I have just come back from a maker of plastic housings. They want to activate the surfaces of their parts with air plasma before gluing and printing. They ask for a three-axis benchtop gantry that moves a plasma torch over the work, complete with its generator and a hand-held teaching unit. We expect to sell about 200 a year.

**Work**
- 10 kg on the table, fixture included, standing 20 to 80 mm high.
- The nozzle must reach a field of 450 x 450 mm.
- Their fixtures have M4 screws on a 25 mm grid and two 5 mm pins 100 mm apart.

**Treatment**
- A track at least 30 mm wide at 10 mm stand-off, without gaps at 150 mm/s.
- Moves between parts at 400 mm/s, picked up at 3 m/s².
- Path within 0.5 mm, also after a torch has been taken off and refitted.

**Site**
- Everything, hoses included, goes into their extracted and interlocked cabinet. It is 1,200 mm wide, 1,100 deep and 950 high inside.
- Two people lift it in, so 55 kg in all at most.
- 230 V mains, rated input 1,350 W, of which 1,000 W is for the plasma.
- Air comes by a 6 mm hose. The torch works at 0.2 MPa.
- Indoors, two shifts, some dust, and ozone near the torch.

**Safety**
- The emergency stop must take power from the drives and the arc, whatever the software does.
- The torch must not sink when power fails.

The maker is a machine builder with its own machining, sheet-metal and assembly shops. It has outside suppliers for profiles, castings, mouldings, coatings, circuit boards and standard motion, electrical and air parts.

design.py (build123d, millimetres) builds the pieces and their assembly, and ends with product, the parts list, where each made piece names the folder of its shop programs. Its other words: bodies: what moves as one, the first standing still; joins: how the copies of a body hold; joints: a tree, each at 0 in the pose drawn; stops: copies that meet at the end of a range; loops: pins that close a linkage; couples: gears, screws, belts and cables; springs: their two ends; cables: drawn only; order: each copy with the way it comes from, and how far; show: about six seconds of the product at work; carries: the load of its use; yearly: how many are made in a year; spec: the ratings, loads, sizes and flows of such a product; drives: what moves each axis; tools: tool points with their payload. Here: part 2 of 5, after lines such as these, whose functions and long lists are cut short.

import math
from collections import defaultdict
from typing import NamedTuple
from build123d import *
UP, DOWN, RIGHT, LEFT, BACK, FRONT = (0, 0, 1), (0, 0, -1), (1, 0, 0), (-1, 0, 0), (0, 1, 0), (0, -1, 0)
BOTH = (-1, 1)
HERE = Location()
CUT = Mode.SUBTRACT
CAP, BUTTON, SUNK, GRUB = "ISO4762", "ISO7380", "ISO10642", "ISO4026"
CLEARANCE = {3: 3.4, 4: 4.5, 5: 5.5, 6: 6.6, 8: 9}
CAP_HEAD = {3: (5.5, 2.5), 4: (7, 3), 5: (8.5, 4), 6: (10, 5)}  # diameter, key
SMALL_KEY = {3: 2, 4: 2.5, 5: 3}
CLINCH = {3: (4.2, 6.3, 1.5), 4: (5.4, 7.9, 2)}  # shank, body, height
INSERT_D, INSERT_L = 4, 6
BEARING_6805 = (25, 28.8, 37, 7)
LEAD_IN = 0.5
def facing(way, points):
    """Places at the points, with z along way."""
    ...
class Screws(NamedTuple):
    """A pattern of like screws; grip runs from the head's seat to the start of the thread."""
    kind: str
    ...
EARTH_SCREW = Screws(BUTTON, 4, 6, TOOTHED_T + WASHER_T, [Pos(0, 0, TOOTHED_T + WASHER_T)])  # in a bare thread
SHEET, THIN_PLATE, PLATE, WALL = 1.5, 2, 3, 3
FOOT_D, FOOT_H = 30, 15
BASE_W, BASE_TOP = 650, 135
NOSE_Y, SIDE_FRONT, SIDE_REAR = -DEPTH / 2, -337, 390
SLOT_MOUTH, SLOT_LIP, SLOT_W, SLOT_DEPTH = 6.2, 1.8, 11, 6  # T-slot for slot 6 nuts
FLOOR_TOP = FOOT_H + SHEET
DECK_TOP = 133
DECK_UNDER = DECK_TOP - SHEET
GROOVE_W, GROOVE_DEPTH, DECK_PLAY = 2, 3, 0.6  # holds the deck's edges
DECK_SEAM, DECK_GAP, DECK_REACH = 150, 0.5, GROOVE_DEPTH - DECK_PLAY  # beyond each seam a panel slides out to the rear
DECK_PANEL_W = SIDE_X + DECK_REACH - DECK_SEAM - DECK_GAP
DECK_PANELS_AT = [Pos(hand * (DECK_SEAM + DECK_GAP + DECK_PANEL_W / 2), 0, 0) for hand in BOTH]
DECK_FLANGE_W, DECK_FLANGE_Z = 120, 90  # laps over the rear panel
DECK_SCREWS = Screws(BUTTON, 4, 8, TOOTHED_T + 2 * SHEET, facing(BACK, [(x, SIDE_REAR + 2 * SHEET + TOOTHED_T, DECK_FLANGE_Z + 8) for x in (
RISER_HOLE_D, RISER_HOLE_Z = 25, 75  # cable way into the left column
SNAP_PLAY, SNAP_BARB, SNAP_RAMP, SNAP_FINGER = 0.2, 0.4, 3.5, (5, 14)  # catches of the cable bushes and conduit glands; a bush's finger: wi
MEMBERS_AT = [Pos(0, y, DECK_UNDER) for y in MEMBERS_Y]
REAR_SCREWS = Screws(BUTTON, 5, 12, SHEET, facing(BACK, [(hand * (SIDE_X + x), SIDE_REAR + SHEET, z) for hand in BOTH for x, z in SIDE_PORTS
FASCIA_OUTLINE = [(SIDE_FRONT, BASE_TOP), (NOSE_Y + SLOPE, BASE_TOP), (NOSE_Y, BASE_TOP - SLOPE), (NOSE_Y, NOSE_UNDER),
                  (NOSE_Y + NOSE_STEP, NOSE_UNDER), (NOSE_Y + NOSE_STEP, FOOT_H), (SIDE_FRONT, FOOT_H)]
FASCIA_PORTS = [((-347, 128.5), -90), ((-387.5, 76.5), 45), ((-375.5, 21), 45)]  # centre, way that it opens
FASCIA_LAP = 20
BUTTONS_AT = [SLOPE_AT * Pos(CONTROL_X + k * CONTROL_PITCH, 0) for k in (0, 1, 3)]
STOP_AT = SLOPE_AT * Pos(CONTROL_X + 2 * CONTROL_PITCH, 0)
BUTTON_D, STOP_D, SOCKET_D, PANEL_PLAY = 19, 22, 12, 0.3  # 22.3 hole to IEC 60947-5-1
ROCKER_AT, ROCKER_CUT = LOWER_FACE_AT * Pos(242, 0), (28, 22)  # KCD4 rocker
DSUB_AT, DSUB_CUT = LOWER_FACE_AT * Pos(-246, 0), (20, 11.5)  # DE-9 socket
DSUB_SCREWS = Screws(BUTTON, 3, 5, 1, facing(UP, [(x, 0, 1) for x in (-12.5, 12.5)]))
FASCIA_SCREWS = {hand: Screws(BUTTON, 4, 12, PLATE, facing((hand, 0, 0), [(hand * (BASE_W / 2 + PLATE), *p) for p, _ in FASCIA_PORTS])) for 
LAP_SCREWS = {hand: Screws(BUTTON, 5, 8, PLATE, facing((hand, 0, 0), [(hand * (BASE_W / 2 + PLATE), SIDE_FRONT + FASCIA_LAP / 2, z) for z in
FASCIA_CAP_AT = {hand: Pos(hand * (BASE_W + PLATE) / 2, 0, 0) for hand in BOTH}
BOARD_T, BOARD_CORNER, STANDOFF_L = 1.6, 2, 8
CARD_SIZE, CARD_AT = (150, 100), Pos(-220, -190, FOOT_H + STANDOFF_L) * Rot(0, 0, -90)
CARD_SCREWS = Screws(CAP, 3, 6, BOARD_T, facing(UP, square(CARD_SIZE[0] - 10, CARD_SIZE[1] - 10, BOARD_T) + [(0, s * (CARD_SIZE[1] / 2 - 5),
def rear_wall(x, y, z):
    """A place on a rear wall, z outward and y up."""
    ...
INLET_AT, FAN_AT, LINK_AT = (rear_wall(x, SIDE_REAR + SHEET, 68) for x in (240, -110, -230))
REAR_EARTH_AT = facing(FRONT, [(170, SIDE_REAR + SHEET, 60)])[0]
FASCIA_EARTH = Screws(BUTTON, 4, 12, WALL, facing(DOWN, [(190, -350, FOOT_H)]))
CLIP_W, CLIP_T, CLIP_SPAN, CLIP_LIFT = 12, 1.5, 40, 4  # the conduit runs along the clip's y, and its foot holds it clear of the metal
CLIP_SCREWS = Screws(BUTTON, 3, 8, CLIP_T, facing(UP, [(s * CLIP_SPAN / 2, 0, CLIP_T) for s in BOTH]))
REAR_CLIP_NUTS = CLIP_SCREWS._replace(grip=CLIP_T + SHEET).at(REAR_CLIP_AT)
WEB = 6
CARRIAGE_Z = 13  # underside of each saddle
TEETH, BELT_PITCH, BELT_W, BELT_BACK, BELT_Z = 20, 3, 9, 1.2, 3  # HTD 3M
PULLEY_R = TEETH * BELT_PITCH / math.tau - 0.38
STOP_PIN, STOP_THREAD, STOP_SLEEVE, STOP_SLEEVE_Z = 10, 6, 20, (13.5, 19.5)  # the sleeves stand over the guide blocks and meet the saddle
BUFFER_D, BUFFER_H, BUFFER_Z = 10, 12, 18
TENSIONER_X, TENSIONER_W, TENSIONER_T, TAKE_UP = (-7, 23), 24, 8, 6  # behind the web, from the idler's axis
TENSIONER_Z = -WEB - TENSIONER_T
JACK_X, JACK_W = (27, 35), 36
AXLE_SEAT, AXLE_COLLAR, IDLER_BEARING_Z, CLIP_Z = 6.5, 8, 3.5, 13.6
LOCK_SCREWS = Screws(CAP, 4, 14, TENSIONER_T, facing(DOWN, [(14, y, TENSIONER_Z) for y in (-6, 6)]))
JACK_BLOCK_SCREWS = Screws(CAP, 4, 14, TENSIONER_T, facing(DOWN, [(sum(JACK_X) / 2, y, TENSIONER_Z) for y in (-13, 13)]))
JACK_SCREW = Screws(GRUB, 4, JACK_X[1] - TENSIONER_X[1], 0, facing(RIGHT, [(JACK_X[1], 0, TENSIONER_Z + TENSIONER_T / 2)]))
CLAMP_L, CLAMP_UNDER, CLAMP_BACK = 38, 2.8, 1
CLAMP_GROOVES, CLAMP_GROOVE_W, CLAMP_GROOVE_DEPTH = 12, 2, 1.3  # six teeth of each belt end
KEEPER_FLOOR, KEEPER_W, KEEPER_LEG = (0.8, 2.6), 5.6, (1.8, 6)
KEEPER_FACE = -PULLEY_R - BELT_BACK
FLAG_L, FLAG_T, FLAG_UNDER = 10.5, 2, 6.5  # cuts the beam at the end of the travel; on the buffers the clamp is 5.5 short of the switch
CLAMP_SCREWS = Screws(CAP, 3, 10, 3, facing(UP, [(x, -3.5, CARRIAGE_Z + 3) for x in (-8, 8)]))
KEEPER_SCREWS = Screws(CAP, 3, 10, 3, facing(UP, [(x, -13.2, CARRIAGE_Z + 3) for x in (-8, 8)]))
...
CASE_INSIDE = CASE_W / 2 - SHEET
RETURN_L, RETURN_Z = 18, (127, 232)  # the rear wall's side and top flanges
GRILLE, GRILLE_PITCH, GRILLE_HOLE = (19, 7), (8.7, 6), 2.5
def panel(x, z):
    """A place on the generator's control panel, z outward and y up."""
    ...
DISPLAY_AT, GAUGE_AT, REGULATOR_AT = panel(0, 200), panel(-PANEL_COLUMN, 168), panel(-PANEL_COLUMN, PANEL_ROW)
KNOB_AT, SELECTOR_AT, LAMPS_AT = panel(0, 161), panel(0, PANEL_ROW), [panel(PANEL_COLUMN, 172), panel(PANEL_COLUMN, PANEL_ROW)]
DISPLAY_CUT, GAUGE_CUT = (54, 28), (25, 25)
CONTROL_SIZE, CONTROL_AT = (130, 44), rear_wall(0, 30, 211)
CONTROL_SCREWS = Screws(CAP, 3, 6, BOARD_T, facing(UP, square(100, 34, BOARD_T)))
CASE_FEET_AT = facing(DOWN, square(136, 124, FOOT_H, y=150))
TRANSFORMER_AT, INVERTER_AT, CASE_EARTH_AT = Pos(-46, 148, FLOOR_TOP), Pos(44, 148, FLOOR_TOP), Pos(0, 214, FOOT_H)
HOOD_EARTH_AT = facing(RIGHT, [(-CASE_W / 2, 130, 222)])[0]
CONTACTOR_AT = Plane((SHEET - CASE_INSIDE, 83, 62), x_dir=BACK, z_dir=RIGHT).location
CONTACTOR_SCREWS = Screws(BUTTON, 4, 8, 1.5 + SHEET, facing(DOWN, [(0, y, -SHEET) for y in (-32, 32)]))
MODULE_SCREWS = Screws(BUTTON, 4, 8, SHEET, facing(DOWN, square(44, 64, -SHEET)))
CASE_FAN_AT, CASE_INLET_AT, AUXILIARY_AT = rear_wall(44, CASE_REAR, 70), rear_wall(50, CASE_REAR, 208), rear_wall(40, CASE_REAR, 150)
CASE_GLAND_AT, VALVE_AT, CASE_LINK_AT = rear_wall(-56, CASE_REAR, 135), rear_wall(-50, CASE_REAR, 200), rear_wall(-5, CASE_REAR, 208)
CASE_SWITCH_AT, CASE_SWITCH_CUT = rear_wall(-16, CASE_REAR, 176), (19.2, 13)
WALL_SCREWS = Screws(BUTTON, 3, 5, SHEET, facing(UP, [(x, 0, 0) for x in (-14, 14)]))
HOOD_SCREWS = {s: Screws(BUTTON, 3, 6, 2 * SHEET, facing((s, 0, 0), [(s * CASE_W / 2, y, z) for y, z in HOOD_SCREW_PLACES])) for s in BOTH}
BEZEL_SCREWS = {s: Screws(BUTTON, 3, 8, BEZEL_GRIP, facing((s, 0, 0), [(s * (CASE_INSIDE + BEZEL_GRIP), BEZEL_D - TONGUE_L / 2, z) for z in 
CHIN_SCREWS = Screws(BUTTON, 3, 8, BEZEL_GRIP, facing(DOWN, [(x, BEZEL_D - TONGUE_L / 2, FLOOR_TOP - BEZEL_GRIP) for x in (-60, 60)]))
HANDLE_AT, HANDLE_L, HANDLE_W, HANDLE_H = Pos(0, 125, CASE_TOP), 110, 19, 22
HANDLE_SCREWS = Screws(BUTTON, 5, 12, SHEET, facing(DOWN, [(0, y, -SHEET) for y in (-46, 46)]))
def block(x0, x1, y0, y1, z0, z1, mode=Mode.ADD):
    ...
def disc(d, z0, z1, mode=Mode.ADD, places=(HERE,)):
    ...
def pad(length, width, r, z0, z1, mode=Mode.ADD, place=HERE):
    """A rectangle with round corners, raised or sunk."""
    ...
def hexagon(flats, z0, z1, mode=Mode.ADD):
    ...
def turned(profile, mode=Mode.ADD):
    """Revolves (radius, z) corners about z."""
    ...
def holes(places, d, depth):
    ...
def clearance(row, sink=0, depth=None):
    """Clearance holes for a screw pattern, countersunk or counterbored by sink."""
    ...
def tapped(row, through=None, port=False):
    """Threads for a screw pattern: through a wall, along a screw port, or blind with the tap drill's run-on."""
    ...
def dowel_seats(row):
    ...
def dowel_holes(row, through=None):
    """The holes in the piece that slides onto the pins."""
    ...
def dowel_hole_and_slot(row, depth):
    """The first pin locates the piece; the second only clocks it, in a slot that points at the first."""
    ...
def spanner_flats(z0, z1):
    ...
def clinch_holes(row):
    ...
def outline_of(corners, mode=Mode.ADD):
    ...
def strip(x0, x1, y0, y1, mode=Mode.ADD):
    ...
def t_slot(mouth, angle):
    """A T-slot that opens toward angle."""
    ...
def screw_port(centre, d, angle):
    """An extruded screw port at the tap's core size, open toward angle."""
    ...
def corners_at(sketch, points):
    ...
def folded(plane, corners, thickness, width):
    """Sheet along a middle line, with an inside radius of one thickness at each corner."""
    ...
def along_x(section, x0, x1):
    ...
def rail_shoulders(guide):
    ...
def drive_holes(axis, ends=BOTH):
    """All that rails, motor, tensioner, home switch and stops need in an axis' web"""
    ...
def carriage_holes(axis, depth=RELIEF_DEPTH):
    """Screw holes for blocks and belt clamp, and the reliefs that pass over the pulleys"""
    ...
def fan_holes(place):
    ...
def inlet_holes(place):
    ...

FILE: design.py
def make_deck_panel():
    middle, flange = DECK_TOP - SHEET / 2, SIDE_REAR + 1.5 * SHEET
    with BuildPart() as lid:
        block(-DECK_PANEL_W / 2, DECK_PANEL_W / 2, SIDE_FRONT - DECK_REACH, SIDE_REAR, DECK_UNDER, DECK_TOP)
        folded(Plane.YZ.offset(-DECK_FLANGE_W / 2), [(SIDE_REAR - 6, middle), (flange, middle), (flange, DECK_FLANGE_Z)], SHEET, DECK_FLANGE_W)
        clearance(DECK_SCREWS)
    return lid.part


def make_rear_panel():
    with BuildPart() as rear:
        pad(BASE_W, DECK_TOP - FOOT_H, 3, 0, SHEET, place=rear_wall(0, SIDE_REAR, (DECK_TOP + FOOT_H) / 2))
        clearance(REAR_SCREWS)
        inlet_holes(INLET_AT)
        fan_holes(FAN_AT)
        disc(4, 0, SHEET, CUT, [REAR_EARTH_AT])
        holes([LINK_AT], SOCKET_D + PANEL_PLAY, SHEET)
        clinch_holes(REAR_CLIP_NUTS)
        clinch_holes(DECK_SCREWS.at(*DECK_PANELS_AT))
        for place in DECK_PANELS_AT:  # the panels slide out over these notches
            pad(DECK_PANEL_W + 4, 4 * SHEET, 1, 0, SHEET, CUT, rear_wall(place.position.X, SIDE_REAR, DECK_TOP))
    return rear.part


def fascia_section():
    with BuildSketch() as room:
        outline_of([(SIDE_FRONT + 2 * WALL, BASE_TOP), *FASCIA_OUTLINE[1:-1], (SIDE_FRONT + 2 * WALL, FOOT_H)])
        offset(amount=-WALL, kind=Kind.INTERSECTION)
    with BuildSketch() as section:
        outline_of(FASCIA_OUTLINE)
        fillet(corners_at(section, FASCIA_OUTLINE[1:-1]), 2)
        add(room.sketch, mode=CUT)
        strip(SIDE_FRONT - 7, SIDE_FRONT, DECK_UNDER - 2.5, BASE_TOP)
        strip(SIDE_FRONT - GROOVE_DEPTH, SIDE_FRONT, DECK_UNDER, DECK_UNDER + GROOVE_W, CUT)
        for centre, angle in FASCIA_PORTS:
            screw_port(centre, 4, angle)
    return section.sketch


def make_fascia():
    with BuildPart() as fascia:
        along_x(fascia_section(), -BASE_W / 2, BASE_W / 2)
        holes(BUTTONS_AT, BUTTON_D + PANEL_PLAY, WALL + 1)
        holes([STOP_AT], STOP_D + PANEL_PLAY, WALL + 1)
        pad(*ROCKER_CUT, 2.5, -WALL, 0, CUT, ROCKER_AT)
        pad(*DSUB_CUT, 2.5, -WALL, 0, CUT, DSUB_AT)
        tapped(DSUB_SCREWS.at(DSUB_AT), WALL)
        clearance(FASCIA_EARTH)
        for row in FASCIA_SCREWS.values():
            tapped(row, port=True)
    return fascia.part


def make_fascia_cap():
    with BuildPart() as cap:
        with BuildSketch(Plane.YZ) as outline:
            outline_of([(SIDE_FRONT + FASCIA_LAP, BASE_TOP), *FASCIA_OUTLINE[1:-1], (SIDE_FRONT + FASCIA_LAP, FOOT_H)])
            fillet(outline.vertices(), 2)
        extrude(amount=PLATE / 2, both=True)
        for row in (FASCIA_SCREWS[1], LAP_SCREWS[1]):
            clearance(row.within(FASCIA_CAP_AT[1]))
    return cap.part


def board(size, row):
    with BuildPart() as bare:
        pad(*size, BOARD_CORNER, 0, BOARD_T)
        holes(row.places, 3.2, BOARD_T)
    return bare.part


def make_motion_card():
    return board(CARD_SIZE, CARD_SCREWS)


# ================================================================ Pieces that the three belt axes share
def make_tensioner():
    with BuildPart() as tensioner:
        pad(TENSIONER_X[1] - TENSIONER_X[0], TENSIONER_W, 2, TENSIONER_Z, -WEB, place=Pos(sum(TENSIONER_X) / 2, 0))
        disc(AXLE_SEAT, TENSIONER_Z, -WEB, CUT)
        with BuildSketch(*[Pos(place.position) for place in LOCK_SCREWS.places]):
            SlotCenterToCenter(TAKE_UP, CLEARANCE[4])
        extrude(amount=TENSIONER_T, mode=CUT)
    return tensioner.part


def make_jack_block():
    with BuildPart() as jack:
        pad(JACK_X[1] - JACK_X[0], JACK_W, 1, TENSIONER_Z, -WEB, place=Pos(sum(JACK_X) / 2, 0))
        clearance(JACK_BLOCK_SCREWS)
        disc(CLEARANCE[4], TENSIONER_Z, -WEB, CUT, [Pos(-Y.idler_x, 0) * Y.switch_at * Pos(*SWITCH_LEAD)])  # for the home switch's lead
        tapped(JACK_SCREW, JACK_X[1] - JACK_X[0])
    return jack.part


# The shank is 0.03 tight in the tensioner; the groove takes a DIN 6799 clip
AXLE_SHANK = [(AXLE_SEAT / 2 - 0.4, TENSIONER_Z), (AXLE_SEAT / 2 + 0.015, TENSIONER_Z + 1), (AXLE_SEAT / 2 + 0.015, -WEB), (AXLE_COLLAR / 2, -WEB)]
AXLE_JOURNAL = [(2.2, 15.5), (2.5, 15.2), (2.5, IDLER_BEARING_Z), (3.4, IDLER_BEARING_Z), (3.4, 1), (AXLE_COLLAR / 2, 0.4)]
CLIP_GROOVE = (4, 0.75)


def make_idler_axle():
    d, width = CLIP_GROOVE
    with BuildPart() as axle:
        turned([(0, TENSIONER_Z), *AXLE_SHANK, *AXLE_JOURNAL[::-1], (0, AXLE_JOURNAL[0][1])])
        turned([(d / 2, CLIP_Z), (d, CLIP_Z), (d, CLIP_Z + width), (d / 2, CLIP_Z + width)], CUT)
    return axle.part


def make_belt_clamp():  # both ends of the belt lie in its grooves; the fin is the home flag
    with BuildPart() as clamp:
        block(-CLAMP_L / 2, CLAMP_L / 2, -PULLEY_R, CLAMP_BACK, CLAMP_UNDER, CARRIAGE_Z)
        with BuildSketch(Plane.XY.offset(FLAG_UNDER)) as flag:
            strip(-CLAMP_L / 2, CLAMP_L / 2, -PULLEY_R, CLAMP_BACK)
            strip(-CLAMP_L / 2 - FLAG_L, 0, CLAMP_BACK - FLAG_T, CLAMP_BACK)
            fillet(corners_at(flag, [(-CLAMP_L / 2, CLAMP_BACK - FLAG_T)]), 2.8)
        extrude(amount=CARRIAGE_Z - FLAG_UNDER)
        with Locations((0, -PULLEY_R, 0)), GridLocations(BELT_PITCH, 0, CLAMP_GROOVES, 1):
            Box(CLAMP_GROOVE_W, 2 * CLAMP_GROOVE_DEPTH, 2 * CARRIAGE_Z, mode=CUT)
        tapped(CLAMP_SCREWS, CARRIAGE_Z)
    return clamp.part


def make_clamp_cap():  # its floor keeps the belt's ends from walking out
    outside = KEEPER_FACE - KEEPER_W
    with BuildPart() as cap:
        pad(CLAMP_L, KEEPER_LEG[1] - outside, 1, KEEPER_FLOOR[0], CARRIAGE_Z, place=Pos(0, (KEEPER_LEG[1] + outside) / 2))
        block(-CLAMP_L, CLAMP_L, KEEPER_FACE, KEEPER_LEG[0], KEEPER_FLOOR[1], CARRIAGE_Z, CUT)
        tapped(KEEPER_SCREWS, CARRIAGE_Z)
        tapped(SQUEEZE_SCREWS, KEEPER_LEG[1] - KEEPER_LEG[0])
    return cap.part


# ================================================================ Y axis
def bed_section():
    with BuildSketch() as section:
        strip(-BED_W / 2, BED_W / 2, -WEB, 0)
        for s in BOTH:
            strip(s * (BED_W / 2 - WALL), s * BED_W / 2, 0, 3)
            screw_port((s * BED_PORT[0], BED_PORT[1]), 4, 90)
        rail_shoulders(MGN12)
    return section.sketch


def make_y_bed():
    with BuildPart() as bed:
        along_x(bed_section(), *BED_X)
        drive_holes(Y)
        clearance(BED_SCREWS.at(*MEMBERS_AT).within(Y.frame))
        dowel_holes(BED_DOWELS.at(MEMBERS_AT[0], MEMBERS_AT[-1]).within(Y.frame))
        tapped(Y_CAP_SCREWS.at(*Y_CAPS_AT), port=True)
    return bed.part


def y_cover_section():
    with BuildSketch() as section:
        strip(-BED_W / 2, BED_W / 2, Y_SKIRT, Y_COVER_TOP)
        fillet(section.vertices().group_by(Axis.Y)[-1], 2)
        strip(-BED_W / 2 + 2, BED_W / 2 - 2, Y_SKIRT, Y_COVER_TOP - Y_COVER_T, CUT)
        for s in BOTH:
            strip(s * (Y_COVER_PORT[0] - 2), s * (BED_W / 2 - 1), Y_COVER_PORT[1], Y_COVER_TOP - 1)
            screw_port((s * Y_COVER_PORT[0], Y_COVER_PORT[1]), 3, -90 - 45 * s)
    return section.sketch


def make_y_cover():
    with BuildPart() as cover:
        along_x(y_cover_section(), *BED_X)
        tapped(Y_COVER_SCREWS.at(*Y_CAPS_AT), port=True)
    return cover.part


def make_y_end_cap():
    with BuildPart() as cap:
        pad(BED_W, Y_COVER_TOP + WEB, 2, 0, THIN_PLATE, place=Plane.YZ.location * Pos(0, (Y_COVER_TOP - WEB) / 2))
        clearance(Y_CAP_SCREWS)
        clearance(Y_COVER_SCREWS)
    return cap.part


def make_y_saddle():
    top = CARRIAGE_Z + Y_SADDLE_T
    with BuildPart() as saddle:
        with BuildSketch(Plane.YZ):
            strip(-DIP_Y[1], DIP_Y[1], CARRIAGE_Z, top)
            for s in BOTH:
                strip(s * DIP_Y[0], s * DIP_Y[1], DIP_Z[0], top)
                strip(s * DIP_Y[0], s * RISER_Y[1], *DIP_Z)
                strip(s * RISER_Y[0], s * RISER_Y[1], DIP_Z[0], RISER_TOP)
        extrude(amount=Y_SADDLE_L / 2, both=True)
        carriage_holes(Y, Y_SADDLE_T)
        tapped(TABLE_SCREWS)
    return saddle.part


def make_table():
    with BuildPart() as table:
        pad(TABLE_L, TABLE_W, 3, RISER_TOP, RISER_TOP + TABLE_T)
        clearance(TABLE_SCREWS)
        dowel_seats(FIXTURE_DOWELS)
        with GridLocations(FIXTURE_GRID, FIXTURE_GRID, 6, 8):  # M4 fixture holes
            disc(4, RISER_TOP, RISER_TOP + TABLE_T, CUT)
    return table.part


# ================================================================ Bridge and X axis
def column_section():
    with BuildSketch() as section:
        with Locations((COLUMN_W / 2, 0)):
            RectangleRounded(COLUMN_W, COLUMN_D, 2)
            RectangleRounded(COLUMN_W - 2 * WALL, COLUMN_D - 2 * WALL, 1, mode=CUT)
        for s in BOTH:
            strip(0, SLOT_DEPTH + 2.5, s * COLUMN_SLOTS / 2 - 8, s * COLUMN_SLOTS / 2 + 8)
            t_slot((0, s * COLUMN_SLOTS / 2), 180)
            screw_port((COLUMN_PORT[0], s * COLUMN_PORT[1]), 4, -90 * s)
    return section.sketch


def make_column():
    with BuildPart() as column:
        extrude(Pos(0, 0, FOOT_H) * column_section(), COLUMN_TOP - FOOT_H, dir=UP)
        clearance(COLUMN_SCREWS, COLUMN_W)
        clearance(BEAM_SCREWS, COLUMN_W)
        dowel_hole_and_slot(COLUMN_DOWELS, WALL)
        dowel_hole_and_slot(BEAM_DOWELS, WALL)
        holes(facing(LEFT, [(0, 0, RISER_HOLE_Z), (0, 0, BEAM_Z)]), RISER_HOLE_D, WALL)
        tapped(END_CAP_SCREWS, WALL)
        tapped(COLUMN_CAP_SCREWS, port=True)
        for place in COLUMNS_AT:  # cover threads in both narrow faces: one column serves left and right
            tapped(X_COVER_SCREWS.at(X.frame).within(place), WALL)
    return column.part


def make_column_cap():
    with BuildPart() as cap:
        pad(COLUMN_W, COLUMN_D, 2, COLUMN_TOP, BEAM_TOP, place=Pos(COLUMN_W / 2, 0))
        clearance(COLUMN_CAP_SCREWS)
    return cap.part


def make_beam_end_cap():
    with BuildPart() as cap:
        pad(COLUMN_D, BEAM_H, 2, COLUMN_W, COLUMN_W + PLATE, place=Plane.YZ.location * Pos(0, BEAM_Z))
        clearance(END_CAP_SCREWS)
    return cap.part


def beam_section():
    half, inside = BEAM_H / 2, BEAM_H / 2 - BEAM_WALL
    with BuildSketch() as section:
        strip(-half, half, BEAM_REAR, BEAM_FRONT)
        strip(-inside, inside, BEAM_REAR + WALL, -WEB, CUT)  # motor chamber
        strip(-inside, inside, 0, BEAM_FRONT - BEAM_WALL, CUT)
        fillet(section.vertices(), 1)
        strip(-BEAM_MOUTH / 2, BEAM_MOUTH / 2, 1, BEAM_FRONT, CUT)
        for s in BOTH:
            near, far = (X_WEB_Y - COLUMN_Y + t * COLUMN_BOLTS / 2 for t in (1, -1))
            strip(s * BEAM_PORT_Y, s * inside, near, -WEB)
            screw_port((s * BEAM_PORT_Y, near), 6, -90 - 45 * s)
            screw_port((s * BEAM_PORT_Y, far), 6, 90 + 90 * s)
            with Locations((s * BEAM_DOWEL_Y, X_WEB_Y - COLUMN_Y)):
                Circle(BEAM_DOWELS.d + 1)
        rail_shoulders(MGN12)
    return section.sketch


def make_beam():
    length, width = HATCH_NOTCH
    with BuildPart() as beam:
        along_x(beam_section(), -BASE_W / 2, BASE_W / 2)
        drive_holes(X)
        for s in BOTH:
            pad(2 * length, width, 6, BEAM_REAR, BEAM_REAR + WALL, CUT, Pos(s * BASE_W / 2, 0))
        tapped(HATCH_SCREWS.at(*HATCHES_AT), WALL)
        tapped(BEAM_SCREWS.at(*COLUMNS_AT).within(X.frame), port=True)
        dowel_seats(BEAM_DOWELS.at(*COLUMNS_AT).within(X.frame))
        tapped(CHAIN_SCREWS.at(Pos(CHAIN_PINS[0])).within(X.frame), BEAM_WALL)
        holes([X.frame.inverse() * GROMMET_AT], GROMMET_HOLE, BEAM_WALL)
    return beam.part


def x_cover_section():
    half, edge, crown = X_COVER_H / 2, BEAM_FRONT + X_COVER_EDGE, BEAM_FRONT + X_COVER_CROWN
    with BuildSketch() as section:
        with BuildLine():
            ThreePointArc((-half, edge), (0, crown), (half, edge))
            ThreePointArc((-half + 3, edge - 1.7), (0, crown - 2.2), (half - 3, edge - 1.7))
            for s in BOTH:
                Polyline((s * half, edge), (s * half, BEAM_FRONT), (s * (half - 3), BEAM_FRONT), (s * (half - 3), edge - 1.7))
        make_face()
        for s in BOTH:  # ribs under the screws
            strip(s * X_COVER_RIB - 3.5, s * X_COVER_RIB + 3.5, BEAM_FRONT, crown - 2)
    return section.sketch


def make_beam_cover():
    with BuildPart() as cover:
        along_x(x_cover_section(), -BASE_W / 2 - COLUMN_W, BASE_W / 2 + COLUMN_W)
        clearance(X_COVER_SCREWS, X_COVER_CROWN)
    return cover.part


def make_beam_hatch():
    with BuildPart() as hatch:
        pad(HATCH_L, HATCH_W, 3, 0, SHEET)
        clearance(HATCH_SCREWS)
        with BuildSketch():  # motor vents
            with GridLocations(10, 0, 7, 1):
                SlotOverall(44, 4, rotation=90)
        extrude(amount=SHEET, mode=CUT)
    return hatch.part


def make_x_saddle():
    with BuildPart() as saddle:
        with BuildSketch(Plane.YZ):
            strip(-ARM_NECK, ARM_NECK, CARRIAGE_Z, CARRIAGE_Z + SADDLE_T)
            for s in BOTH:
                strip(s * ARM_Y, s * ARM_NECK, CARRIAGE_Z, ARM_TOP)
                strip(s * ARM_Y, s * ARM_HEAD, ARM_STEP, ARM_TOP)
        extrude(amount=X_SADDLE_L / 2, both=True)
        carriage_holes(X)
        for row in Z_SIDE_SCREWS.values():
            tapped(row.at(Z.frame).within(X.carriage))
    return saddle.part


# ================================================================ Z axis
def z_section():
    with BuildSketch() as section:
        strip(-Z_W / 2, Z_W / 2, -WEB, 0)
        for s in BOTH:
            with Locations((s * (Z_W - WALL) / 2, (Z_FRONT + Z_REAR) / 2)):
                RectangleRounded(WALL, Z_FRONT - Z_REAR, 0.5)
            with Locations((s * Z_W / 2, -WEB / 2)):  # a line down each side
                Circle(0.8, mode=CUT)
            strip((s * MGN9.gauge - Z_RIB_W) / 2, (s * MGN9.gauge + Z_RIB_W) / 2, 0, MGN9.seat)
            screw_port((s * Z_PORT[0], Z_PORT[1]), 4, 90)
        rail_shoulders(MGN9)
    return section.sketch


def make_z_housing():
    with BuildPart() as housing:
        along_x(z_section(), *Z_ENDS)
        drive_holes(Z, ends=[1])
        for row in (*Z_SIDE_SCREWS.values(), *BOX_SCREWS.values()):
            clearance(row)
        for row in Z_CAP_SCREWS.values():
            tapped(row, port=True)
        tapped(HOOK_SCREWS.at(HOOK_AT).within(Z.frame), WALL)
        tapped(EARTH_SCREW.at(Z_EARTH_AT), WEB)
        holes(UPPER_POSTS_AT[1:], 4, WEB)
    return housing.part


def make_z_top_cap():
    clip, ear = X.now - TOP_CLIP_AT.position.X, CLIP_SPAN / 2 + 5
    with BuildPart() as cap:
        with BuildSketch(Plane.YZ.offset(Z_ENDS[1])) as outline:
            strip(-Z_W / 2, Z_W / 2, BOX_REAR, Z_FRONT)
            strip(*CAP_NECK, CAP_TAIL[0], BOX_REAR)
            strip(clip - ear, CAP_NECK[1], *CAP_TAIL)
            fillet(outline.vertices(), 2)
        extrude(amount=Z_CAP_T)
        clearance(Z_CAP_SCREWS[1])
        clearance(HANGER_SCREWS)
        tapped(Z_COVER_SCREWS)
        tapped(CLIP_SCREWS.at(TOP_CLIP_AT).within(Z.frame))
    return cap.part


def make_z_bottom_cap():
    with BuildPart() as cap:
        pad(Z_W, Z_FRONT - Z_REAR, 2, Z_ENDS[0] - Z_CAP_T, Z_ENDS[0], place=Plane.YZ.location * Pos(0, (Z_FRONT + Z_REAR) / 2))
        clearance(Z_CAP_SCREWS[-1])
        holes(Z_BUFFERS_AT, 4, Z_CAP_T)
        tapped(Z_COVER_SCREWS)
    return cap.part


def make_z_cover():
    with BuildPart() as cover:
        pad(Z_ENDS[1] - Z_ENDS[0] + 2 * Z_CAP_T + 2, Z_COVER_W, 1, Z_FRONT, Z_FRONT + THIN_PLATE, place=Pos(sum(Z_ENDS) / 2, 0))
        clearance(Z_COVER_SCREWS)
    return cover.part

def make_motor_box():
    side, rear, bottom = (Z_INSIDE - SHEET) / 2, BOX_REAR + SHEET / 2, BOX_BOTTOM + SHEET / 2
    shelf, (right, left) = CHAIN_PINS[-1].Z - Z_MIDDLE - (LINK_H + SHEET) / 2, SHELF_Y
    with BuildPart() as box:
        folded(Plane.YZ.offset(BOX_BOTTOM + 4), [(-side, -WEB - 2), (-side, rear), (side, rear), (side, -WEB - 2)], SHEET, Z_ENDS[1] - BOX_BOTTOM - 4)
        folded(Plane.XZ.offset(4 - side), [(BOX_BOTTOM + 6, rear), (bottom, rear), (bottom, Z_REAR)], SHEET, 2 * side - 8)
        # the rear wall folds out as the chain's shelf, and is notched for the cables beside it
        block(shelf - 4, Z_ENDS[1], right - 2, left + 2, rear - SHEET, rear + SHEET, CUT)
        folded(Plane.XZ.offset(-left), [(shelf - 6, rear), (shelf, rear), (shelf, BOX_REAR - SHELF_L)], SHEET, left - right)
        pad(2 * (Z_ENDS[1] - CABLE_NOTCH[2]), CABLE_NOTCH[1] - CABLE_NOTCH[0], 3, BOX_REAR, BOX_REAR + SHEET, CUT, Pos(Z_ENDS[1], sum(CABLE_NOTCH[:2]) / 2))
        clearance(CHAIN_SCREWS.at(Pos(CHAIN_PINS[-1])).within(Z.frame), depth=CHAIN_SCREWS.grip + SHEET)
        for row in BOX_SCREWS.values():
            clinch_holes(row)
    return box.part


def make_z_slide():
    with BuildPart() as slide:
        with BuildSketch(Plane.YZ):
            strip(-SLIDE_RIB_Y[1], SLIDE_RIB_Y[1], CARRIAGE_Z, SLIDE_TOP)
            strip(-SLIDE_RIB_Y[0], SLIDE_RIB_Y[0], CARRIAGE_Z + SADDLE_T, SLIDE_TOP, CUT)
        extrude(amount=SLIDE_L / 2, both=True)
        carriage_holes(Z)
        dowel_seats(TOOL_DOWELS)
        tapped(TOOL_SCREWS)
        holes(LOWER_POSTS_AT[1:], 4, SADDLE_T)
    return slide.part


def make_tool_plate():
    post = LOWER_POSTS_AT[0].position
    with BuildPart() as plate:
        with BuildSketch(Plane.XY.offset(SLIDE_TOP)) as outline:
            low, high, half = *TOOL_PLATE_X, TOOL_PLATE_W / 2
            outline_of([(low, -half), (high, -half), (high, post.Y - 14), (post.X + 5, post.Y - 5), (post.X + 5, half), (low, half)])  # with an ear for the spring
            fillet(corners_at(outline, [(high, post.Y - 14)]), 8)
            fillet(corners_at(outline, [(low, -half), (high, -half), (post.X + 5, half), (low, half)]), 3)
        extrude(amount=TOOL_PLATE_T)
        clearance(TOOL_SCREWS)
        dowel_hole_and_slot(TOOL_DOWELS, TOOL_PLATE_T)
        tapped(BRACKET_SCREWS, TOOL_PLATE_T)
        dowel_seats(BRACKET_DOWELS)
        holes(LOWER_POSTS_AT[:1], 4, TOOL_PLATE_T)
    return plate.part


def make_spring_hanger():
    post = UPPER_POSTS_AT[0].position
    with BuildPart() as hanger:
        block(Z_ENDS[1] + Z_CAP_T, post.X + 5, post.Y - HANGER_W / 2, post.Y + HANGER_W / 2, post.Z - HANGER_D, post.Z)
        chamfer(hanger.edges().filter_by(Axis.Y).group_by(Axis.X)[-1].sort_by(Axis.Z)[0], 2)
        holes(UPPER_POSTS_AT[:1], 4, HANGER_D)
        tapped(HANGER_SCREWS)
    return hanger.part


def make_torch_bracket():
    middle = Pos(sum(BRACKET_X) / 2, 0)
    with BuildPart() as bracket:
        with BuildSketch(Plane.XY.offset(TOOL_FACE)) as foot:
            ear = -2 * TOOL_PITCH + 8
            strip(*BRACKET_X, -TAIL_W / 2, TAIL_W / 2)
            strip(BRACKET_X[0], ear, -TOOL_PLATE_W / 2, TOOL_PLATE_W / 2)
            fillet(corners_at(foot, [(ear, s * TAIL_W / 2) for s in BOTH]), 7)
        extrude(amount=BRACKET_FLOOR)
        block(*BRACKET_X, -TAIL_W / 2, TAIL_W / 2, TOOL_FACE, TOOL_FACE + BRACKET_H)
        pad(BODY_L - 2 * BRACKET_END, TAIL_W - 10, 7, TOOL_FACE + BRACKET_FLOOR, TOOL_FACE + BRACKET_H, CUT, middle)
        clearance(BRACKET_SCREWS)
        dowel_hole_and_slot(BRACKET_DOWELS, BRACKET_FLOOR)
        dowel_hole_and_slot(TAIL_DOWELS.at(TORCH_AT).within(Z.carriage), TAIL_DOWEL_DEPTH)
        for row in TAIL_SCREWS.values():
            tapped(row.at(TORCH_AT).within(Z.carriage), BRACKET_END)
    return bracket.part


def make_pendant_hook():
    with BuildPart() as hook:
        folded(Plane.XY.offset(-HOOK_BAR), [(HOOK_BEND.X, HOOK_ROOT - HOOK_KNEE), HOOK_BEND, HOOK_BEND + HOOK_ARM + HOOK_ARM.normalized() * 11], HOOK_T, HOOK_H)
        with Locations(HOOK_NOTCH_AT):
            block(-5.5, 5.5, -HOOK_T, HOOK_T, 0, HOOK_H, CUT)
            block(-52, 12, -HOOK_T, HOOK_T, HOOK_LIP, HOOK_H, CUT)
        clearance(HOOK_SCREWS)
    return hook.part


def make_pendant_holder():
    middle = SHEET / 2
    with BuildPart() as holder:
        pad(*HOLDER_BAR, 3, 0, SHEET)
        folded(Plane.YZ.offset(-HOLDER_W / 2), [(0, middle), (-HOLDER_DROP, middle), (-HOLDER_DROP, HOLDER_REACH), (HOLDER_LIP - HOLDER_DROP, HOLDER_REACH + HOLDER_LIP)], SHEET, HOLDER_W)
        clearance(HOLDER_SCREWS)
    return holder.part


# ================================================================ Torch
def torch_outline(inset=0):
    with BuildSketch() as outline:
        Rectangle(BODY_W - 2 * inset, BODY_D - 2 * inset)
        chamfer(outline.vertices(), BODY_CORNER - 0.6 * inset)
        fillet(outline.vertices(), 2)
    return outline.sketch


def torch_section():
    outside, inside = torch_outline(), torch_outline(WALL)
    with BuildSketch() as section:
        add(outside)
        add(inside, mode=CUT)
        for centre, angle in BODY_PORTS:
            screw_port(centre, 4, angle)
        with Locations(*[(x - BODY_LUG, y + math.copysign(BODY_LUG, y)) for x, y in BODY_LUGS]):
            RectangleRounded(4 * BODY_LUG, 4 * BODY_LUG, BODY_LUG)
        add(outside, mode=Mode.INTERSECT)
    return section.sketch


def flange_outline():
    with BuildSketch() as outline:
        RectangleRounded(FLANGE_W, BODY_D, 2)
        strip(-TAIL_W / 2, TAIL_W / 2, 0, TAIL_END)
        fillet(corners_at(outline, [(s * TAIL_W / 2, BODY_D / 2) for s in BOTH]), 7)
    return outline.sketch


def make_lower_flange():
    with BuildPart() as flange:
        extrude(flange_outline(), FLANGE_T)
        disc(COLLAR_SPIGOT, 0, FLANGE_T, CUT)
        for row in (BODY_SCREWS, TAIL_SCREWS[-1], POST_SCREWS.at(POST_AT)):
            clearance(row, FLANGE_T)
        clearance(COLLAR_SCREWS)
        dowel_hole_and_slot(BODY_DOWELS[0], FLANGE_T)
        holes(PILLARS_AT, 3, RETAINER_TOP)
        tapped(FRONT_SCREWS)
    return flange.part


def make_upper_flange():
    with BuildPart() as flange:
        extrude(Pos(0, 0, UPPER_FLANGE_Z) * flange_outline(), FLANGE_T)
        disc(HEAD_SPIGOT, UPPER_FLANGE_Z, HOOD_Z, CUT)
        holes([Pos(*WIRE_WAY, HOOD_Z)], WIRE_WAY_D, FLANGE_T)
        tapped(LID_SCREWS, FLANGE_T)
        clearance(FLANGE_SCREWS, FLANGE_T)
        clearance(TAIL_SCREWS[1], FLANGE_T)
        tapped(HEAD_SCREWS, FLANGE_T)
        tapped(EARTH_SCREW.at(TORCH_EARTH_AT))
        dowel_hole_and_slot(BODY_DOWELS[1], FLANGE_T)
        dowel_seats(TAIL_DOWELS)
        tapped(FRONT_SCREWS)
    return flange.part


def make_torch_body():
    with BuildPart() as body:
        extrude(Pos(0, 0, FLANGE_T) * torch_section(), BODY_L, dir=UP)
        pad(*WINDOW, 6, -WINDOW_DEPTH, 0, CUT, Pos(0, -BODY_D / 2, WINDOW_Z) * Rot(90, 0, 0))
        tapped(BODY_SCREWS, port=True)
        tapped(FLANGE_SCREWS, port=True)
        for row in BODY_DOWELS:
            dowel_seats(row)
    return body.part


def make_torch_hood():
    with BuildPart() as hood:
        extrude(Pos(0, 0, HOOD_Z) * torch_section(), HOOD_L, dir=UP)
        clearance(LID_SCREWS)
    return hood.part


def make_torch_lid():
    with BuildPart() as lid:
        extrude(Pos(0, 0, TORCH_TOP) * torch_outline(-0.5), -LID_T)
        disc(GLAND_THREAD, TORCH_TOP - LID_T, TORCH_TOP, CUT)
        clearance(LID_SCREWS, LID_T)
    return lid.part


def make_torch_front_plate():
    with BuildPart() as plate:
        pad(NAME_PLATE_W, HOOD_Z, 2, 0, SHEET, place=Pos(0, -BODY_D / 2, WINDOW_Z) * Rot(90, 0, 0))
        clearance(FRONT_SCREWS)
    return plate.part


# The spigot is 0.04 free in the flange; the bore takes two 6805 bearings
COLLAR_OUTSIDE = [(COLLAR_SPIGOT / 2 - LEAD_IN, FLANGE_T), (COLLAR_SPIGOT / 2 - 0.02, FLANGE_T - LEAD_IN), (COLLAR_SPIGOT / 2 - 0.02, 0), (COLLAR_D / 2, 0),
                  (COLLAR_D / 2, COLLAR_EDGE - COLLAR_L), (COLLAR_D / 2 - COLLAR_EDGE, -COLLAR_L)]
COLLAR_INSIDE = [(BEARING_6805[2] / 2 + LEAD_IN, FLANGE_T), (BEARING_6805[2] / 2, FLANGE_T - LEAD_IN), (BEARING_6805[2] / 2, BEARINGS_Z[0]),
                 (COLLAR_LIP / 2, BEARINGS_Z[0]), (COLLAR_LIP / 2, -COLLAR_L)]


def make_bearing_housing():
    with BuildPart() as housing:
        turned(COLLAR_OUTSIDE + COLLAR_INSIDE[::-1])
        tapped(COLLAR_SCREWS)
    return housing.part


def ring(outside, bore, z0, z1):
    with BuildPart() as plain:
        disc(outside, z0, z1)
        disc(bore, z0, z1, CUT)
    return plain.part


SPACER_Z = (BEARINGS_Z[0] + BEARING_6805[3], BEARINGS_Z[1])
OUTER_SPACER, INNER_SPACER = (BEARING_6805[2] - 0.1, 32), (ROTOR_SHOULDER, BEARING_6805[0] + 0.1)


def make_outer_spacer():
    return ring(*OUTER_SPACER, *SPACER_Z)


def make_inner_spacer():
    return ring(*INNER_SPACER, *SPACER_Z)


def make_bearing_retainer():
    with BuildPart() as retainer:
        disc(COLLAR_D, FLANGE_T, RETAINER_TOP)
        disc(RING_D + 1, FLANGE_T, RETAINER_TOP, CUT)
        holes(COLLAR_SCREWS.places + PILLARS_AT, CLEARANCE[3], THIN_PLATE)
    return retainer.part


def threaded_nose(shoulder, way):
    """The outline of an M24 x 1 nose with its pilot, from its tip to its shoulder."""
    r, pilot = BARREL_THREAD / 2, (PILOT_D - PILOT_PLAY) / 2
    tip, step, relief = (shoulder + way * length for length in (THREAD_L, PILOT_L, PILOT_L + RELIEF_L))
    return [(r - 0.8, tip), (r, tip - way * 0.8), (r, relief), (RELIEF_D / 2, relief), (RELIEF_D / 2, step), (r, step), (pilot, step - way * LEAD_IN), (pilot, shoulder)]


def barrel_mouth(face, way):
    """The bore that takes a nose's pilot, from the barrel's end inward."""
    return [(PILOT_D / 2 + BARREL_EDGE, face), (PILOT_D / 2, face + way * BARREL_EDGE), (PILOT_D / 2, face + way * (PILOT_L + 1)), (BARREL_THREAD / 2, face + way * (PILOT_L + 1))]


# The neck is 0.05 tight in the slip ring
ROTOR_OUTSIDE = [(ROTOR_NECK / 2 - 0.3, ROTOR_TOP), (ROTOR_NECK / 2, ROTOR_TOP - LEAD_IN), (ROTOR_NECK / 2, FLANGE_T), (BEARING_6805[0] / 2, FLANGE_T - 1),
                 (BEARING_6805[0] / 2, BEARINGS_Z[0]), (ROTOR_SHOULDER / 2, BEARINGS_Z[0]), (ROTOR_SHOULDER / 2, BEARINGS_Z[0] - 1),
                 (BARREL_D / 2, BEARINGS_Z[0] - 2), (BARREL_D / 2, BARREL_Z[1])]
# The air's pressure holds the bush up against the step
ROTOR_INSIDE = [(BUSH_D / 2 + 0.3, ROTOR_TIP), (BUSH_D / 2, ROTOR_TIP + LEAD_IN), (BUSH_D / 2, ROTOR_TIP + BUSH_L), (ROTOR_BORE / 2, ROTOR_TIP + BUSH_L)]
RING_OUTSIDE = [(ROTOR_SHOULDER / 2, FLANGE_T), (ROTOR_SHOULDER / 2, FLANGE_T + 3), (RING_D / 2, FLANGE_T + 3), (RING_D / 2, RING_TOP)]
RING_INSIDE = [(ROTOR_NECK / 2 + LEAD_IN, FLANGE_T), (ROTOR_NECK / 2 - 0.025, FLANGE_T + 1), (ROTOR_NECK / 2 - 0.025, RING_TOP)]


def make_torch_rotor():
    with BuildPart() as rotor:
        turned([*ROTOR_OUTSIDE, *threaded_nose(BARREL_Z[1], -1)[::-1], *ROTOR_INSIDE, (ROTOR_BORE / 2, ROTOR_TOP)])
        spanner_flats(*ROTOR_FLATS)
    return rotor.part


def make_slip_ring():  # the brush's track, with seats for three magnets
    with BuildPart() as slip:
        turned(RING_OUTSIDE + RING_INSIDE[::-1])
        disc(3.1, 0, 3, CUT, MAGNETS_AT)
    return slip.part


def make_barrel():
    low, high = BARREL_Z
    with BuildPart() as barrel:
        disc(BARREL_D, low, high)
        chamfer(barrel.edges().filter_by(GeomType.CIRCLE), BARREL_EDGE)
        disc(BARREL_THREAD - 1, low, high, CUT)
        for face, way in ((low, 1), (high, -1)):
            thread_end = face + way * BARREL_TAPPED
            turned([(0, face), *barrel_mouth(face, way), (BARREL_THREAD / 2, thread_end), (0, thread_end)], CUT)
        spanner_flats(*BARREL_FLATS)
    return barrel.part


NOZZLE_FLARE = [(BARREL_D / 2, BARREL_Z[0]), (NOZZLE_D / 2, NOZZLE_TIP + 2), (NOZZLE_D / 2, NOZZLE_TIP + LEAD_IN), (NOZZLE_D / 2 - LEAD_IN, NOZZLE_TIP)]
NOZZLE_TOP = BARREL_Z[0] + THREAD_L
NOZZLE_INSIDE = [(NOZZLE_MOUTH / 2, NOZZLE_TOP), (NOZZLE_MOUTH / 2, NOZZLE_TOP - NOZZLE_MOUTH_L), (NOZZLE_BORE / 2, NOZZLE_TOP - NOZZLE_MOUTH_L)]
OUTLET_AT = Pos(0, 0, OUTLET_Z) * Rot(0, 180 - OUTLET_TILT, 0)


def make_nozzle():
    floor, r = NOZZLE_TOP - NOZZLE_ROOM, NOZZLE_BORE / 2
    room = [(0, floor - r / math.tan(math.radians(59))), (r, floor), *NOZZLE_INSIDE[::-1]]
    with BuildPart() as nozzle:
        turned([*threaded_nose(BARREL_Z[0], 1), *NOZZLE_FLARE, (0, NOZZLE_TIP), *room])
        disc(OUTLET_D, 0, NOZZLE_L + 5, CUT, [OUTLET_AT])
        holes(NOZZLE_PINS_AT, *NOZZLE_PIN)
    return nozzle.part


def make_spin_motor_plate():
    with BuildPart() as plate:
        disc(COLLAR_D + 1, MOTOR_PLATE_Z, MOTOR_PLATE_Z + THIN_PLATE)
        disc(SPIN_MOTOR_D, -THIN_PLATE, 0, places=[SPIN_MOTOR_AT])
        holes([Pos(*p, MOTOR_PLATE_Z + THIN_PLATE) for p, _ in BODY_PORTS], 11, THIN_PLATE)
        disc(TUBE_D + 6, MOTOR_PLATE_Z, MOTOR_PLATE_Z + THIN_PLATE, CUT)
        holes([SPIN_MOTOR_AT], SPIN_PILOT + 0.3, THIN_PLATE)
        clearance(SPIN_SCREWS.at(SPIN_MOTOR_AT))
        clearance(PILLAR_SCREWS)
    return plate.part


def make_brush_post():
    with BuildPart() as post:
        block(*POST_X, -POST_W / 2, POST_W / 2, FLANGE_T, POST_TOP)
        fillet(post.edges().filter_by(Axis.X).group_by(Axis.Z)[-1], 4)
        disc(8, 0, POST_X[1], CUT, [BRUSH_AT])
        disc(5, 0, POST_X[1], CUT, [HALL_AT])
        tapped(POST_SCREWS)
    return post.part


HEAD_LOWER = [(HEAD_SPIGOT / 2 - LEAD_IN, HEAD_Z[0]), (HEAD_SPIGOT / 2 - 0.05, HEAD_Z[0] + LEAD_IN), (HEAD_SPIGOT / 2 - 0.05, HOOD_Z), (HEAD_FLANGE / 2, HOOD_Z)]
HEAD_UPPER = [(HEAD_BOSS / 2 - 1, HEAD_Z[1]), (HEAD_BOSS / 2, HEAD_Z[1] - 1), (HEAD_BOSS / 2, CLAMP_RING_Z), (HEAD_FLANGE / 2, CLAMP_RING_Z)]
TUBE_GLAND = (TUBE_SEAL[0] / 2 + TUBE_SEAL[1], TUBE_Z[1] + SEAL_SQUEEZE * TUBE_SEAL[1])
HEAD_SOCKET = [(TUBE_D / 2 + LEAD_IN, HEAD_Z[0]), (TUBE_D / 2 + 0.03, HEAD_Z[0] + LEAD_IN), (TUBE_D / 2 + 0.03, TUBE_Z[1]),
               (TUBE_GLAND[0], TUBE_Z[1]), TUBE_GLAND, (HEAD_ROOM[0] / 2, TUBE_GLAND[1])]
STEM_HOLE, STEM_GLAND = 3.1, (STEM_D + 2 * SEAL_SQUEEZE * STEM_SEAL[1], 1.4)


def make_electrode_holder():  # insulates the stem and leads the air into the ceramic tube
    d, top = HEAD_ROOM
    length, width, corner = TERMINAL
    with BuildPart() as holder:
        turned([*HEAD_LOWER, *HEAD_UPPER[::-1], (STEM_HOLE / 2, HEAD_Z[1]), (STEM_HOLE / 2, top + 0.3 * (d - STEM_HOLE)), (d / 2, top), *HEAD_SOCKET[::-1]])
        for z in RIB_GROOVES:
            turned([(RIB_ROOT / 2, z), (HEAD_BOSS, z), (HEAD_BOSS, z + RIB_GROOVE_W), (RIB_ROOT / 2, z + RIB_GROOVE_W)], CUT)
        disc(WELL_D, WELL_Z, HEAD_Z[1], CUT)
        pad(length + TERMINAL_PLAY, width + TERMINAL_PLAY, corner, POCKET_Z, WELL_Z, CUT)
        holes([Pos(0, 0, POCKET_Z)], *STEM_GLAND)
        clearance(HEAD_SCREWS)
        with Locations(ELBOW_AT):
            block(-ELBOW_FLAT / 2, ELBOW_FLAT / 2, -HEAD_BOSS / 2, HEAD_BOSS / 2, 0, 2, CUT)
        holes([ELBOW_AT], 5, HEAD_BOSS / 2 - 1)
    return holder.part


def make_clamp_ring():  # spreads the screws' 1.5 kN to 2 MPa on the holder's flange
    with BuildPart() as clamp:
        disc(HEAD_FLANGE, CLAMP_RING_Z, CLAMP_RING_Z + THIN_PLATE)
        disc(HEAD_BOSS + 0.4, CLAMP_RING_Z, CLAMP_RING_Z + THIN_PLATE, CUT)
        clearance(HEAD_SCREWS)
    return clamp.part


def make_terminal():  # the stem's top nut; the holder's pocket keeps it from turning
    with BuildPart() as terminal:
        pad(*TERMINAL, *TERMINAL_Z)
        disc(STEM_D, *TERMINAL_Z, CUT)
    return terminal.part


def make_electrode_stem():  # threaded at both ends, and plain where the O-ring sits
    with BuildPart() as stem:
        disc(STEM_D, STEM_TOP - STEM_L, STEM_TOP)
        block(-STEM_D, STEM_D, -STEM_SLOT[0] / 2, STEM_SLOT[0] / 2, STEM_TOP - STEM_SLOT[1], STEM_TOP, CUT)
    return stem.part


SWIRL_OUTSIDE = [(TUBE_MOUTH / 2 - 0.15, TUBE_STEP), (TUBE_MOUTH / 2 - 0.05, TUBE_STEP - 0.1), (TUBE_MOUTH / 2 - 0.05, TUBE_STEP - SWIRL_T)]


def make_swirl_ring():  # spins the air; as the stem's bottom nut it holds the tube when the electrode is out
    with BuildPart() as swirl:
        turned([*SWIRL_OUTSIDE, (STEM_D / 2, TUBE_STEP - SWIRL_T), (STEM_D / 2, TUBE_STEP)])
        disc(SWIRL_HOLE, -SWIRL_T, SWIRL_T, CUT, SWIRL_HOLES)
    return swirl.part


ELECTRODE_NOSE = [(1, -ELECTRODE_L), (ELECTRODE_D / 2, 5 - ELECTRODE_L), (ELECTRODE_D / 2, ELECTRODE_KEY_Z[0])]
ELECTRODE_ROOT = [(ELECTRODE_D / 2, 0), (ELECTRODE_D / 2, ELECTRODE_KEY_Z[1])]
ELECTRODE_THREAD = Screws(GRUB, 3, 7, 0, [HERE])


def make_electrode():
    with BuildPart() as electrode:
        turned([(0, -ELECTRODE_L), *ELECTRODE_NOSE, *ELECTRODE_ROOT[::-1], (0, 0)])
        hexagon(ELECTRODE_KEY, *ELECTRODE_KEY_Z)
        tapped(ELECTRODE_THREAD)
    return electrode.part


# ================================================================ Generator
CHIN_LEAN = math.degrees(math.atan2(CHIN_BACK, CHIN_Z - BEZEL_Z[0]))
CHIN_AT = Pos(0, 0, CHIN_Z) * Rot(90 + CHIN_LEAN, 0, 0)
GRILLE_AT = CHIN_AT * Pos(0, -37)


def bezel_form(side, front):
    """The bezel's drafted shape, drawn in by so much at its sides and front."""
    low, high = BEZEL_Z
    with BuildPart() as form:
        with BuildSketch(Plane(rear_wall(0, BEZEL_D, (low + high) / 2))):
            RectangleRounded(BEZEL_W - 2 * side, high - low - 2 * side, 13 - side)
        extrude(amount=BEZEL_D - front, dir=FRONT)
        draft([face for face in form.faces() if abs(face.normal_at().Y) < 0.5], Plane.XZ.offset(-BEZEL_D), DRAFT)
        split(bisect_by=Plane(CHIN_AT).offset(-front), keep=Keep.BOTTOM)
        fillet([e for e in form.edges() if e.bounding_box().max.Y < BEZEL_D / 2 and abs(e.center().Z - CHIN_Z) > 1], 5 - side)
    return form.part


def bezel_skin():
    outside = bezel_form(0, 0)
    with BuildPart() as skin:
        add(outside)
        pad(176, 138, 7, 0, RECESS, CUT, panel(0, 165))
        with BuildSketch(Plane(GRILLE_AT)):
            RectangleRounded(176, 54, 7)
        extrude(amount=RECESS, dir=BACK, mode=CUT)
    return skin.part


def bezel_moulding():
    outside, room = bezel_skin(), bezel_form(BEZEL_WALL, RECESS + WALL)
    bosses = [place * Pos(0, 0, -BOARD_T) for place in CONTROL_SCREWS.at(CONTROL_AT).places]
    height, hanging = CONTROL_AT.position.Y - RECESS - WALL, (Align.CENTER, Align.CENTER, Align.MAX)
    with BuildPart() as bezel:
        add(outside)
        add(room, mode=CUT)
        with Locations(panel(0, GRILLE_AT.position.Z)), GridLocations(*GRILLE_PITCH, *GRILLE):
            Cylinder(GRILLE_HOLE / 2, BEZEL_D, mode=CUT)
        pad(*DISPLAY_CUT, 1, -WALL, 0, CUT, DISPLAY_AT)
        pad(*GAUGE_CUT, 1, -WALL, 0, CUT, GAUGE_AT)
        holes([KNOB_AT], SOCKET_D + PANEL_PLAY, WALL)
        holes([SELECTOR_AT, *LAMPS_AT], BUTTON_D + PANEL_PLAY, WALL)
        holes([REGULATOR_AT], GLAND_THREAD + PANEL_PLAY, WALL)
        with Locations(*bosses):  # cored bosses for the board's inserts
            Cone(BOSS_ROOT, INSERT_D, height, align=hanging)
            Cone(1.6, 1.9, height, align=hanging, mode=CUT)
        holes(bosses, INSERT_D, INSERT_L + 0.5)
        fillet([edge for edge in bezel.edges().filter_by(GeomType.CIRCLE) if abs(edge.radius - BOSS_ROOT) < 0.01], 0.8)
    return bezel.part


def make_generator_bezel():
    moulding = bezel_moulding()
    with BuildPart() as bezel:
        add(moulding)
        for row in (*BEZEL_SCREWS.values(), CHIN_SCREWS):
            clearance(row)
    return bezel.part


def make_generator_chassis():
    side, floor, rear, top = CASE_INSIDE - SHEET / 2, FOOT_H + SHEET / 2, CASE_REAR - SHEET / 2, CASE_LAP[1]
    wall_z, eave, half = (FOOT_H + 5, top + 1), CASE_TOP - 1.5 * SHEET - 0.5, side - 4
    with BuildPart() as chassis:
        folded(Plane.XZ.offset(5 - CASE_REAR), [(-side, top), (-side, floor), (side, floor), (side, top)], SHEET, CASE_REAR - 5 - BEZEL_D)
        folded(Plane.YZ.offset(5 - side), [(rear - 6, floor), (rear, floor), (rear, floor + 8)], SHEET, 2 * side - 10)
        pad(2 * CASE_INSIDE - 1, wall_z[1] - wall_z[0], 3, -SHEET, 0, place=rear_wall(0, CASE_REAR, sum(wall_z) / 2))
        folded(Plane.YZ.offset(-half), [(rear, top), (rear, eave), (CASE_REAR - RETURN_L, eave)], SHEET, 2 * half)
        folded(Plane.XY.offset(RETURN_Z[0]), [(-side, CASE_REAR - RETURN_L), (-side, rear), (side, rear), (side, CASE_REAR - RETURN_L)], SHEET, RETURN_Z[1] - RETURN_Z[0])
        pad(140, 2 * TONGUE_L, 3, FOOT_H, FLOOR_TOP, place=Pos(0, BEZEL_D))
        holes(CASE_FEET_AT, CLEARANCE[8], SHEET)
        disc(4, 0, SHEET, CUT, [CASE_EARTH_AT])
        with BuildSketch(Pos(0, BEZEL_D + 25, FOOT_H)):  # air inlet
            with GridLocations(8, 0, 13, 1):
                SlotOverall(20, 5, rotation=90)
        extrude(amount=SHEET, mode=CUT)
        for row in (MODULE_SCREWS.at(TRANSFORMER_AT, INVERTER_AT), WALL_SCREWS.at(AUXILIARY_AT, VALVE_AT), CONTACTOR_SCREWS.at(CONTACTOR_AT)):
            clearance(row)
        for row in (*HOOD_SCREWS.values(), CHIN_SCREWS):
            clinch_holes(row)
        fan_holes(CASE_FAN_AT)
        with BuildSketch(Plane(rear_wall(TRANSFORMER_AT.position.X, CASE_REAR, CASE_FAN_AT.position.Z))):  # air for the transformer
            with GridLocations(0, 7, 1, 10):
                SlotOverall(56, 4)
        extrude(amount=-SHEET, mode=CUT)
        inlet_holes(CASE_INLET_AT)
        pad(*CASE_SWITCH_CUT, 0.5, -SHEET, 0, CUT, CASE_SWITCH_AT)
        holes([CASE_GLAND_AT], GLAND_THREAD + PANEL_PLAY, SHEET)
        holes([CASE_LINK_AT, VALVE_AT], SOCKET_D + PANEL_PLAY, SHEET)
    return chassis.part


def make_generator_hood():
    side, top = (CASE_W - SHEET) / 2, CASE_TOP - SHEET / 2
    with BuildPart() as hood:
        folded(Plane.XZ.offset(-CASE_REAR), [(-side, CASE_LAP[0]), (-side, top), (side, top), (side, CASE_LAP[0])], SHEET, CASE_REAR - BEZEL_D)
        for s in BOTH:
            pad(2 * TONGUE_L, 100, 3, -SHEET / 2, SHEET / 2, place=Plane.YZ.offset(s * side).location * Pos(BEZEL_D, 175))
            clinch_holes(BEZEL_SCREWS[s])
            clearance(HOOD_SCREWS[s])
        clearance(HANDLE_SCREWS.at(HANDLE_AT))
        disc(4, 0, SHEET, CUT, [HOOD_EARTH_AT])
    return hood.part


def make_generator_board():
    return board(CONTROL_SIZE, CONTROL_SCREWS)


# ================================================================ Bought: fasteners and bearings
def make_screw(kind, d, length):
    r, tip = d / 2, [(0, -length), (0.38 * d, -length), (d / 2, 0.12 * d - length)]
    with BuildPart() as screw:
        if kind == CAP:
            head, key = CAP_HEAD[d]
            turned([*tip, (r, 0), (head / 2, 0), (head / 2, 0.9 * d), (0.45 * head, d), (0, d)])
            hexagon(key, 0.45 * d, d, CUT)
        elif kind == BUTTON:
            turned([*tip, (r, 0), (0.95 * d, 0), (0.95 * d, 0.1 * d), (0.75 * d, 0.36 * d), (0.4 * d, 0.55 * d), (0, 0.55 * d)])
            hexagon(SMALL_KEY[d], 0.22 * d, d, CUT)
        elif kind == SUNK:
            turned([*tip, (r, -0.62 * d), (1.12 * d, 0), (0, 0)])
            hexagon(SMALL_KEY[d], -0.44 * d, 0, CUT)
        else:
            turned([*tip, (r, 0), (0, 0)])
            hexagon(r, -0.5 * d, 0, CUT)
    return screw.part


def make_nut(d, flats, height):
    with BuildPart() as nut:
        hexagon(flats, 0, height)
        disc(d, 0, height, CUT)
    return nut.part


def make_pin(d, z0, z1):
    with BuildPart() as pin:
        disc(d, z0, z1)
    return pin.part

def make_dowel(d, length):
    with BuildPart() as dowel:
        disc(d, 0, length)
        chamfer(dowel.edges().filter_by(GeomType.CIRCLE), 0.1 * d)
    return dowel.part


def make_o_ring(bore, cord):
    with BuildPart() as seal:
        Torus((bore + cord) / 2, cord / 2)
    return seal.part


def make_clinch_nut(d):
    shank, body, height = CLINCH[d]
    with BuildPart() as nut:
        turned([(d / 2, -0.9), (shank / 2, -0.9), (shank / 2, 0), (body / 2, 0), (body / 2, height), (d / 2, height)])
    return nut.part


def make_slot_nut():
    with BuildPart() as nut:
        block(-8, 8, -5.2, 5.2, -5.4, -SLOT_LIP)
        block(-8, 8, -2.95, 2.95, -SLOT_LIP, -0.4)
        disc(5, -SLOT_DEPTH, 0, CUT)
    return nut.part


def make_e_clip():
    with BuildPart() as clip:
        with BuildSketch():
            Circle(4.5)
            Circle(2, mode=CUT)
            strip(0, 5, -1.7, 1.7, CUT)
        extrude(amount=0.7)
    return clip.part


def make_inner_ring(bearing):
    return ring(bearing[1], bearing[0], 0, bearing[3])


def make_outer_ring(bearing):
    with BuildPart() as outer:
        disc(bearing[2], 0, bearing[3])
        chamfer(outer.edges().filter_by(GeomType.CIRCLE), 0.3)
        disc(bearing[1] + 0.1, 0, bearing[3], CUT)
    return outer.part


def make_foot():
    with BuildPart() as foot:
        turned([(0, -10), (4, -10), (4, 0), (FOOT_D / 2, 0), (FOOT_D / 2 - 2, FOOT_H), (0, FOOT_H)])
    return foot.part


def make_buffer():
    with BuildPart() as buffer:
        disc(BUFFER_D, 0, BUFFER_H)
        disc(4, -5.5, 0)
    return buffer.part


def make_stop_pin():
    with BuildPart() as pin:
        disc(STOP_PIN, 0, STOP_SLEEVE_Z[1])
        disc(STOP_THREAD, -WEB, 0)
        hexagon(5, STOP_SLEEVE_Z[1] - 4, STOP_SLEEVE_Z[1], CUT)
    return pin.part


def make_cable_bush(length):
    r, barb, (width, reach) = (RISER_HOLE_D - SNAP_PLAY) / 2, RISER_HOLE_D / 2 + SNAP_BARB, SNAP_FINGER
    with BuildPart() as bush:
        turned([(0, -WALL), (barb, -WALL), (r, -WALL - SNAP_RAMP), (0, -WALL - SNAP_RAMP)])
        block(-barb, barb, -width / 2, width / 2, -length, 0, Mode.INTERSECT)
        disc(2 * r, -length, 0)
        for s in BOTH:  # slits free the two barbed fingers
            block(-barb, barb, s * width / 2, s * (width / 2 + 0.8), -reach, 0, CUT)
        disc(RISER_HOLE_D + 3, 0, 1.5)
        disc(RISER_HOLE_D - 2, -length, 1.5, CUT)
    return bush.part
